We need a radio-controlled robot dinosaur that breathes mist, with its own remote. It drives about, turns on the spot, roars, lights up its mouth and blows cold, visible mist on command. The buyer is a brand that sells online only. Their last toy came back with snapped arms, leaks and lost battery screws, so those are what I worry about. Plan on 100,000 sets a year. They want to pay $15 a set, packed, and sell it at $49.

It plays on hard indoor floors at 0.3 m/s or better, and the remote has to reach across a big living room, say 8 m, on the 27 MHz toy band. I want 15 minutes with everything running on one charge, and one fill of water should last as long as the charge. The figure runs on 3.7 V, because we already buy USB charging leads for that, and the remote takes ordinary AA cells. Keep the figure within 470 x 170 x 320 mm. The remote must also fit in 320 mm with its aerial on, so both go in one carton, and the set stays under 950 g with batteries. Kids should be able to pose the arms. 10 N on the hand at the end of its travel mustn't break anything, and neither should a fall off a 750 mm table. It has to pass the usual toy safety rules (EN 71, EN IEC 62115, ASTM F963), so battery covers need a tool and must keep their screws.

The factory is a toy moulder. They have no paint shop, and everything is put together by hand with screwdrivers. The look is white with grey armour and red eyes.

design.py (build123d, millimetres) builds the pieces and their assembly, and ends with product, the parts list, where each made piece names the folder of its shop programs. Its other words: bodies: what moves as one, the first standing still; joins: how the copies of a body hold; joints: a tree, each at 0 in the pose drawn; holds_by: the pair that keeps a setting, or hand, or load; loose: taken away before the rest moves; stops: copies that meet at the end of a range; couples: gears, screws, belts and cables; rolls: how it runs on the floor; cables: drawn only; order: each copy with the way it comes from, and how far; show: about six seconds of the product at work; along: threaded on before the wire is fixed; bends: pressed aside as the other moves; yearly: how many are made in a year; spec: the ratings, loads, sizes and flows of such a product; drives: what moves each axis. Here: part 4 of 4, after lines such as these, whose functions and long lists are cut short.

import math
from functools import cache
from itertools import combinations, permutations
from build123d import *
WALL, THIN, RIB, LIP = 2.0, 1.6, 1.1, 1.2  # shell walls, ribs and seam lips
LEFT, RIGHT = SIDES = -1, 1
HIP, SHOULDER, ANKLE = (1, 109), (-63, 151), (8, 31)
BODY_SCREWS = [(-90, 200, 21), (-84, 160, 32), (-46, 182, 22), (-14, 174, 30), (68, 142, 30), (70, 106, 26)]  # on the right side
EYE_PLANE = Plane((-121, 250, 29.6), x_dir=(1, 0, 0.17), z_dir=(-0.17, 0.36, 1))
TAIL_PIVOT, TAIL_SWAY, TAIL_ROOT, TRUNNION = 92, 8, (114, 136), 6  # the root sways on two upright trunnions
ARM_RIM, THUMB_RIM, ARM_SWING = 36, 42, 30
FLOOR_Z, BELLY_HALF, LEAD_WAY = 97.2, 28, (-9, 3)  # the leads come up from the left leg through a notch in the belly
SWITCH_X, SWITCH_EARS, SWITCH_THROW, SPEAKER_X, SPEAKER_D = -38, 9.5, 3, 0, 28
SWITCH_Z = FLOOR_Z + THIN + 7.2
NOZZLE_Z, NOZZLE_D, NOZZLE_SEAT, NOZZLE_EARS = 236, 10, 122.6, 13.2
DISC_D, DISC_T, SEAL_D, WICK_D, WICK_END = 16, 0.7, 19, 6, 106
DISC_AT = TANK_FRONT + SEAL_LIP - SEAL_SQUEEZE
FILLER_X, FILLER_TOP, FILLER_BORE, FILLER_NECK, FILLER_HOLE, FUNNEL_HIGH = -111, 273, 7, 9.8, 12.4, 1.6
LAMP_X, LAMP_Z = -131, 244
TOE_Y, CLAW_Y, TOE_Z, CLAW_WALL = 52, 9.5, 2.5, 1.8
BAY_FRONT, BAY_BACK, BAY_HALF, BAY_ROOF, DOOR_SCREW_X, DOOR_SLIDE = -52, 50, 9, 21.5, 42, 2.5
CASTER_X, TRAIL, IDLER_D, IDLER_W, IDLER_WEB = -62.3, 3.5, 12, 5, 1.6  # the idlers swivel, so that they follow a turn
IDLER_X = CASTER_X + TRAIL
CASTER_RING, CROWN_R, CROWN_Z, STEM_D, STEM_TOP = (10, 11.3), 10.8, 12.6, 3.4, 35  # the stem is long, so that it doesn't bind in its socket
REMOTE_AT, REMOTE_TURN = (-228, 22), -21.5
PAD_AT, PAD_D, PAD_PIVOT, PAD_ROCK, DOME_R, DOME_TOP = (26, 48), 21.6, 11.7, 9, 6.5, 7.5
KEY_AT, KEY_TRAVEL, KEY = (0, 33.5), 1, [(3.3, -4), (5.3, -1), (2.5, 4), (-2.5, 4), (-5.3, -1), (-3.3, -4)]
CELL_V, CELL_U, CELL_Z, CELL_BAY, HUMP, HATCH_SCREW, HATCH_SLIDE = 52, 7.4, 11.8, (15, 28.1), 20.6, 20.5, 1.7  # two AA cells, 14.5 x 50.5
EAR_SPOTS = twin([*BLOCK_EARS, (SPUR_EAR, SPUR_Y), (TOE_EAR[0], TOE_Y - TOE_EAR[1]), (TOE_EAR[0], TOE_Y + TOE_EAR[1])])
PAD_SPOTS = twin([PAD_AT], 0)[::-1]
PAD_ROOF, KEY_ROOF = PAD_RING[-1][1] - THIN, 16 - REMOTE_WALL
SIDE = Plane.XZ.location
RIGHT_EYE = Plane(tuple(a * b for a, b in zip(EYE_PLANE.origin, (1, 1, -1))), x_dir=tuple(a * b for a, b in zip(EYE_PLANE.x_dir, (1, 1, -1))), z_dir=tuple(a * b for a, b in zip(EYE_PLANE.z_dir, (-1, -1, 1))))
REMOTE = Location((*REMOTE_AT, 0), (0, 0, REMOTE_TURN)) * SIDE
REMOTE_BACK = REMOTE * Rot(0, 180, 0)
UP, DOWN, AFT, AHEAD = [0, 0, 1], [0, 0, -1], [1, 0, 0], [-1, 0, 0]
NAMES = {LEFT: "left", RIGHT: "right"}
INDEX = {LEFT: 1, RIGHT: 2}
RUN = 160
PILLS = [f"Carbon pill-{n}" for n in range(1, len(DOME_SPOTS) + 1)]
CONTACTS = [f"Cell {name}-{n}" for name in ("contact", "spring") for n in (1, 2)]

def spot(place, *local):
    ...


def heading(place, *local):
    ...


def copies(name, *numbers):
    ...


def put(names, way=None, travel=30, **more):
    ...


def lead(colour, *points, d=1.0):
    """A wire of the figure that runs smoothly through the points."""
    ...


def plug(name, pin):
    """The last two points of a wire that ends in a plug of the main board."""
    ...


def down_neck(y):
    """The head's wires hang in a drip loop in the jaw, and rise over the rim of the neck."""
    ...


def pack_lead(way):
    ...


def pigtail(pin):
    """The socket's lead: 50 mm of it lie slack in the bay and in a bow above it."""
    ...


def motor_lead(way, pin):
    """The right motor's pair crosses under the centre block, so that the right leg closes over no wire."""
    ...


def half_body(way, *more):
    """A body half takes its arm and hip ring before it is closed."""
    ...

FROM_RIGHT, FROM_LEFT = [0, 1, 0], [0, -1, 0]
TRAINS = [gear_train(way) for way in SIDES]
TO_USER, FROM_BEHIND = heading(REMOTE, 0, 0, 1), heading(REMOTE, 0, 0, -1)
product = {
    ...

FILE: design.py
    "bodies": {
        "figure": ["Chassis-1"],
        **{f"{NAMES[way]} {body}": [f"{name}-{INDEX[way]}" for name in names] for way in SIDES for body, names in {
            "wheel": ("Axle gear", "Axle", "Wheel", "Tyre"), "second gear": ("Second gear",), "first gear": ("First gear",), "rotor": ("Motor rotor", "Pinion"),
            "caster": ("Caster fork", "Idler pin"), "idler": ("Idler",)}.items()},
        **{f"{NAMES[way]} arm": [f"Arm {NAMES[way]}-1", f"Friction washer-{INDEX[way]}", f"Shoulder cap-{INDEX[way]}", f"Shoulder screw-{INDEX[way]}"] for way in SIDES},
        "tail": ["Tail left-1", "Tail right-1", "Tail spikes-1", *copies("Tail screw", 1, 2)],
        "filler lid": ["Forehead panel-1", "Filler plug-1"],
        "remote": [*(f"{name}-1" for name in ("Remote front", "Remote back", "Keypad", "Remote board", "Pilot lamp", "Remote hatch", "Hatch insert", "Hatch screw", "Whip wire", "Whip screw", "Whip sleeve", "Whip tip")),
                   *copies("Cell", 1, 2), *CONTACTS, *PILLS, *(copy for name in ("Remote screw", "Radio screw") for copy in copies(name, 1, 2, 3, 4))],
        "switch knob": ["Switch knob-1"], "drive pad": ["Pad-1"], "steering pad": ["Pad-2"], "mist key": ["Centre key-1"],
    },
    "joins": [
        *([f"Pinion-{n}", f"Motor rotor-{n}", "press"] for n in (1, 2)),  # the shaft's knurl is drawn plain
        *([f"Motor-{n}", f"Gear case-{n}", "press"] for n in (1, 2)),  # on crush ribs; its flats take the torque and two ribs of the foot back it
        *([f"Axle-{n}", f"{hub}-{n}", "press"] for n in (1, 2) for hub in ("Axle gear", "Wheel")),  # the hexagon takes the torque, and the sole's window keeps the wheel on
        *([f"Gear pin-{pin}", f"Gear case-{n}", "press"] for n in (1, 2) for pin in (2 * n - 1, 2 * n)), *([f"Idler pin-{n}", f"Caster fork-{n}", "press"] for n in (1, 2)),
        *([f"Tyre-{n}", f"Wheel-{n}", "press"] for n in (1, 2)),  # stretched on
        *([f"{a}-{INDEX[way]}", b, "glue"] for way, side in NAMES.items() for a, b in (("Hip lens", f"Hip ring-{INDEX[way]}"), ("Hip ring", f"Body {side}-1"))),
        *([f"Eye {side}-1", f"Head {side}-1", "glue"] for side in NAMES.values()), ["Speaker-1", "Belly-1", "glue"],
        ["Tank lid-1", "Tank-1", "weld"], ["Vent membrane-1", "Tank lid-1", "glue"], ["Filler plug-1", "Forehead panel-1", "snap"],
        ["Filler funnel-1", "Tank-1", "press"],  # stretched on
        ["Door insert-1", "Chassis-1", "press"], ["Hatch insert-1", "Remote back-1", "press"],  # knurled and set hot
        ["Battery plug-1", "Battery socket-1", "press"],  # plugged in by hand, and out for each charge
        *([name, "Remote board-1", "solder"] for name in ("Pilot lamp-1", *CONTACTS)), *([name, "Keypad-1", "overmould"] for name in PILLS),
        ["Aerial-1", "Main board-1", "solder"], ["Whip sleeve-1", "Whip wire-1", "glue"], ["Whip tip-1", "Whip sleeve-1", "glue"],
    ],
    "joints": [
        *(joint for joints, _, _ in TRAINS for joint in joints),
        *({"name": f"{NAMES[way]} caster", "type": "hinge", "on": "figure", "moves": f"{NAMES[way]} caster", "at": [CASTER_X, way * TOE_Y, CROWN_Z], "axis": UP} for way in SIDES),
        *({"name": f"{NAMES[way]} idler", "type": "hinge", "on": f"{NAMES[way]} caster", "moves": f"{NAMES[way]} idler", "at": [IDLER_X, way * TOE_Y, IDLER_D / 2], "axis": [0, -1, 0]} for way in SIDES),
        *({"name": f"{NAMES[way]} shoulder", "type": "hinge", "on": "figure", "moves": f"{NAMES[way]} arm", "at": [SHOULDER[0], way * ARM_RIM, SHOULDER[1]], "axis": [0, 1, 0],
           "range": [-ARM_SWING, ARM_SWING], "holds_by": [f"Friction washer-{INDEX[way]}", f"Body {NAMES[way]}-1"]} for way in SIDES),
        {"name": "tail", "type": "hinge", "on": "figure", "moves": "tail", "at": [TAIL_PIVOT, 0, sum(TAIL_ROOT) / 2], "axis": UP, "range": [-TAIL_SWAY, TAIL_SWAY]},
        {"name": "filler lid", "type": "slide", "on": "figure", "moves": "filler lid", "at": [FILLER_X, 0, FILLER_TOP], "axis": UP, "range": [0, 20], "loose": True},
        {"name": "power", "type": "slide", "on": "figure", "moves": "switch knob", "at": [SWITCH_X, 0, FLOOR_Z], "axis": [0, 1, 0], "range": [0, SWITCH_THROW]},
        {"name": "remote", "type": "slide", "on": "figure", "moves": "remote", "at": [*REMOTE_AT, 0], "axis": AHEAD, "range": [0, RUN], "loose": True},
        *({"name": name, "type": "hinge", "on": "remote", "moves": name, "at": spot(REMOTE, *at, PAD_PIVOT), "axis": heading(REMOTE, *axis), "range": [-PAD_ROCK, PAD_ROCK], "holds_by": [f"Pad-{n}", "Keypad-1"]}
          for n, name, at, axis in zip((1, 2), ("drive pad", "steering pad"), PAD_SPOTS, ((1, 0, 0), (0, 1, 0)))),
        {"name": "mist key", "type": "slide", "on": "remote", "moves": "mist key", "at": spot(REMOTE, *KEY_AT, KEY_ROOF), "axis": FROM_BEHIND, "range": [0, KEY_TRAVEL]},
    ],
    "stops": [{"joint": f"{side} shoulder", "at": end, "between": [f"Arm {side}-1", f"Body {side}-1"]} for side in NAMES.values() for end in (-ARM_SWING, ARM_SWING)]
    + [{"joint": "tail", "at": way * TAIL_SWAY, "between": [f"Tail {side}-1", f"Body {side}-1"]} for way, side in NAMES.items()],
    "couples": [couple for _, couples, _ in TRAINS for couple in couples],
    "bends": [["Keypad-1", key] for key in ("Pad-1", "Pad-2", "Centre key-1")],
    "rolls": {"along": AHEAD, "wheels": [[f"{NAMES[way]} {joint}", f"{name}-{INDEX[way]}"] for way in SIDES for joint, name in (("wheel", "Tyre"), ("idler", "Idler"))]},
    # A 130 motor gives 1 mN m running and 3 mN m stalled; the three stages pass on 73% of it.
    "drives": [{"joint": f"{NAMES[way]} wheel", "by": [f"Motor-{INDEX[way]}", f"Motor rotor-{INDEX[way]}"], "rated": 0.03, "peak": 0.1, "speed": 1180} for way in SIDES],
    # Figure: one rail, 3.7 V from the protected pack, 1.7 A with everything running and 3 A as both motors start, through socket, resettable fuse and power switch.
    #   Left and right motor: each has a MOSFET bridge that lets it coast when it isn't driven, a shunt by which the controller cuts a stall within a second, and a 0.5 A resettable fuse, by a pair down the left leg.
    #   No brakes, encoders or stop button: the switch cuts the rail, and the motors stop with the signal.
    #   Mist disc: MOSFET and tapped step-up coil, 80 V peak to peak, 0.5 A from the rail; mouth lamp: transistor, 20 mA; both by pairs up the neck. Speaker: transistor, 0.2 A. Aerial: a stiff wire in the board.
    #   Each pair ends in a keyed plug in its socket on the board, and is tacked with hot melt; plugs and tacks are left off
    # Remote: 3 V from two AA cells, 30 mA, by two plates and two springs soldered into its board.
    "cables": [
        *(pack_lead(way) for way in SIDES), *(pigtail(pin) for pin in (1, 2)),
        *(lead("red", (SWITCH_X, 3 * pin - 6, SWITCH_Z + 4), (SWITCH_X, 3 * pin - 6, SWITCH_Z + 6), (-22, 3 * pin - 8, 124), *plug("switch", pin), d=1.2) for pin in (1, 2)),
        *(motor_lead(way, pin) for way in SIDES for pin in (1, 2)),
        *(lead("yellow", (SPEAKER_X + 10, 4 * pin - 6, FLOOR_Z + THIN + 3), (SPEAKER_X + 15, 4 * pin - 6, 110), *plug("speaker", pin)) for pin in (1, 2)),
        *(lead(colour, (-DISC_AT - DISC_T, y, NOZZLE_Z - 7), (-DISC_AT - 1.5, y, 224), *down_neck(y), *plug("mist", pin), d=0.8) for colour, y, pin in (("red", -0.6, 1), ("black", 0.6, 2))),
        *(lead(colour, (LAMP_X + 4, way * 1.27, LAMP_Z), (-126.5, way * 9, 245), (-123, way * 19, 243), (-121, way * 21, 231), (-121.5, way * 12, 221), *down_neck(way * 3)[1:], *plug("lamp", pin), d=0.8)
          for colour, way, pin in (("white", LEFT, 1), ("blue", RIGHT, 2))),
    ],
    "order": [
        *(step for _, _, steps in TRAINS for step in steps),
        {"group": "base", "steps": [put("Chassis-1"), put("Door insert-1", DOWN, 20), put("Battery socket-1", DOWN, 15), put("@left caster", UP, 20), put("@right caster", UP, 20),
                                    put([*copies("Toes", 1, 2), *copies("Spur", 1, 2)], UP, 40), put("@left drive", UP, 40), put("@right drive", UP, 40), put(copies("Case screw", 1, 2, 3, 4), UP, 12),
                                    put("Centre block-1", UP, 40),  # over the leads of the socket and the right motor
                                    put(copies("Ear screw", *range(1, len(EAR_SPOTS) + 1)), UP, 12), put("Shin guard left-1", UP, 15)]},  # the six leads are tacked to its wall
        {"group": "belly", "steps": [put("Belly-1"), put(["Power switch-1", "Switch knob-1"], UP, 20), put(copies("Switch screw", 1, 2), UP, 10), put("Speaker-1", UP, 10)]},

        {"group": "tail", "steps": [put("Tail left-1"), put("Tail spikes-1", FROM_RIGHT, 10), put("Tail right-1", FROM_RIGHT, 20), put(copies("Tail screw", 1, 2), FROM_RIGHT, 25)]},
        {"group": "atomiser", "steps": [put("Mist disc-1"), put("Disc seal-1", AFT, 5)]},  # the seal is stretched over the disc's rim
        {"group": "mist unit", "steps": [put("Tank lid-1"), put("Wick spring-1", AHEAD, 15), put("Tank-1", AHEAD, 20), put("Vent membrane-1", AFT, 5), *(put(name, AHEAD, 20) for name in ("Wick-1", "@atomiser", "Nozzle-1")),
                                         put(copies("Nozzle screw", 1, 2), AHEAD, 12), put("Filler funnel-1", UP, 10)]},
        {"group": "receiver", "steps": [put("Main board-1"), put("Aerial-1", FROM_RIGHT, 10)]},
        half_body(LEFT, put("@receiver", FROM_RIGHT, 35), put(copies("Board screw", 1, 2, 3), FROM_RIGHT, 40)),
        half_body(RIGHT, put("Shin guard right-1", FROM_LEFT, 60), put(copies("Leg screw", 3, 4), FROM_LEFT, 12)),
        {"group": "keypad", "steps": [put("Keypad-1"), put(PILLS, FROM_BEHIND, 3)]},  # the pills lie in its mould
        {"group": "radio", "steps": [put("Remote board-1"), put("Pilot lamp-1", TO_USER, 5), put(CONTACTS, FROM_BEHIND, 5), put("@keypad", TO_USER, 8)]},
        {"group": "whip", "steps": [put("Whip wire-1"), put("Whip sleeve-1", UP, 200), put("Whip tip-1", UP, 12)]},
        {"group": "back", "steps": [put("Remote back-1"), put("Hatch insert-1", FROM_BEHIND, 15)]},
        {"group": "remote", "steps": [put("Remote front-1"), put(["Centre key-1", *copies("Pad", 1, 2)], FROM_BEHIND, 25), put("@radio", FROM_BEHIND, 25), put(copies("Radio screw", 1, 2, 3, 4), FROM_BEHIND, 10),
                                      put("@whip", FROM_BEHIND, 25), put("Whip screw-1", FROM_BEHIND, 10), put("@back", FROM_BEHIND, 30), put(copies("Remote screw", 1, 2, 3, 4), FROM_BEHIND, 20),
                                      put(copies("Cell", 1, 2), FROM_BEHIND, 20), put("Remote hatch-1", path=[heading(REMOTE_BACK, HATCH_SLIDE, 0, 0), heading(REMOTE_BACK, 0, 0, 10)]), put("Hatch screw-1", FROM_BEHIND, 15)]},
        put("@base"), put("@left half", FROM_LEFT, 80), put(copies("Foot screw", 1, 2), FROM_LEFT, 20), put(copies("Leg screw", 1, 2), FROM_RIGHT, 12),
        put("@belly", FROM_RIGHT, 40), put("Back spines-1", FROM_RIGHT, 20), put("@tail", FROM_RIGHT, 25),
        put("Head left-1", FROM_LEFT, 40), put("@mist unit", FROM_RIGHT, 25), put("Mouth lamp-1", FROM_RIGHT, 10),  # the head's leads are laid and all are plugged in now, while the right side is open
        put("@right half", FROM_RIGHT, 80), put(copies("Body screw", *range(1, len(BODY_SCREWS) + 1)), FROM_RIGHT, 60), put(copies("Foot screw", 3, 4), FROM_RIGHT, 20),
        put("Head right-1", FROM_RIGHT, 40), put(copies("Head screw", 1, 2, 3), FROM_RIGHT, 45),
        put("Eye left-1", heading(SIDE * EYE_PLANE.location, 0, 0, 1), 10), put("Eye right-1", heading(SIDE * RIGHT_EYE.location, 0, 0, -1), 10),
        {"group": "lid", "steps": [put("Forehead panel-1"), put("Filler plug-1", DOWN, 10)]}, put("@lid", UP, 20),
        put("Battery pack-1", DOWN, 25), put("Battery plug-1", path=[[5.2, 0, 0], [0, 0, -15]]), put("Battery door-1", path=[[DOOR_SLIDE, 0, 0], [0, 0, -15]]), put("Door screw-1", DOWN, 20),
        put("@remote", TO_USER, 30),
    ],
    "show": [
        {"move": {"drive pad": PAD_ROCK, "roll": -RUN, "remote": RUN, "left caster": 180, "right caster": -180, "tail": TAIL_SWAY}, "seconds": 1.6},
        {"move": {"drive pad": 0, "left shoulder": ARM_SWING, "right shoulder": ARM_SWING, "tail": -TAIL_SWAY}, "seconds": 0.9},
        {"move": {"mist key": KEY_TRAVEL, "left shoulder": -ARM_SWING, "tail": TAIL_SWAY}, "seconds": 0.8},
        {"light": True, "seconds": 0.8},
        {"move": {"mist key": 0, "drive pad": -PAD_ROCK, "roll": 0, "remote": 0, "left caster": 0, "right caster": 0, "left shoulder": 0, "right shoulder": 0, "tail": -TAIL_SWAY}, "seconds": 1.6},
        {"move": {"drive pad": 0, "tail": 0}, "seconds": 0.4},
    ],
    "spec": {"grams": 830, "volts": 3.7, "run_hours": 0.25},  # estimate: 700 g for the figure and 130 g for the remote with its cells
}
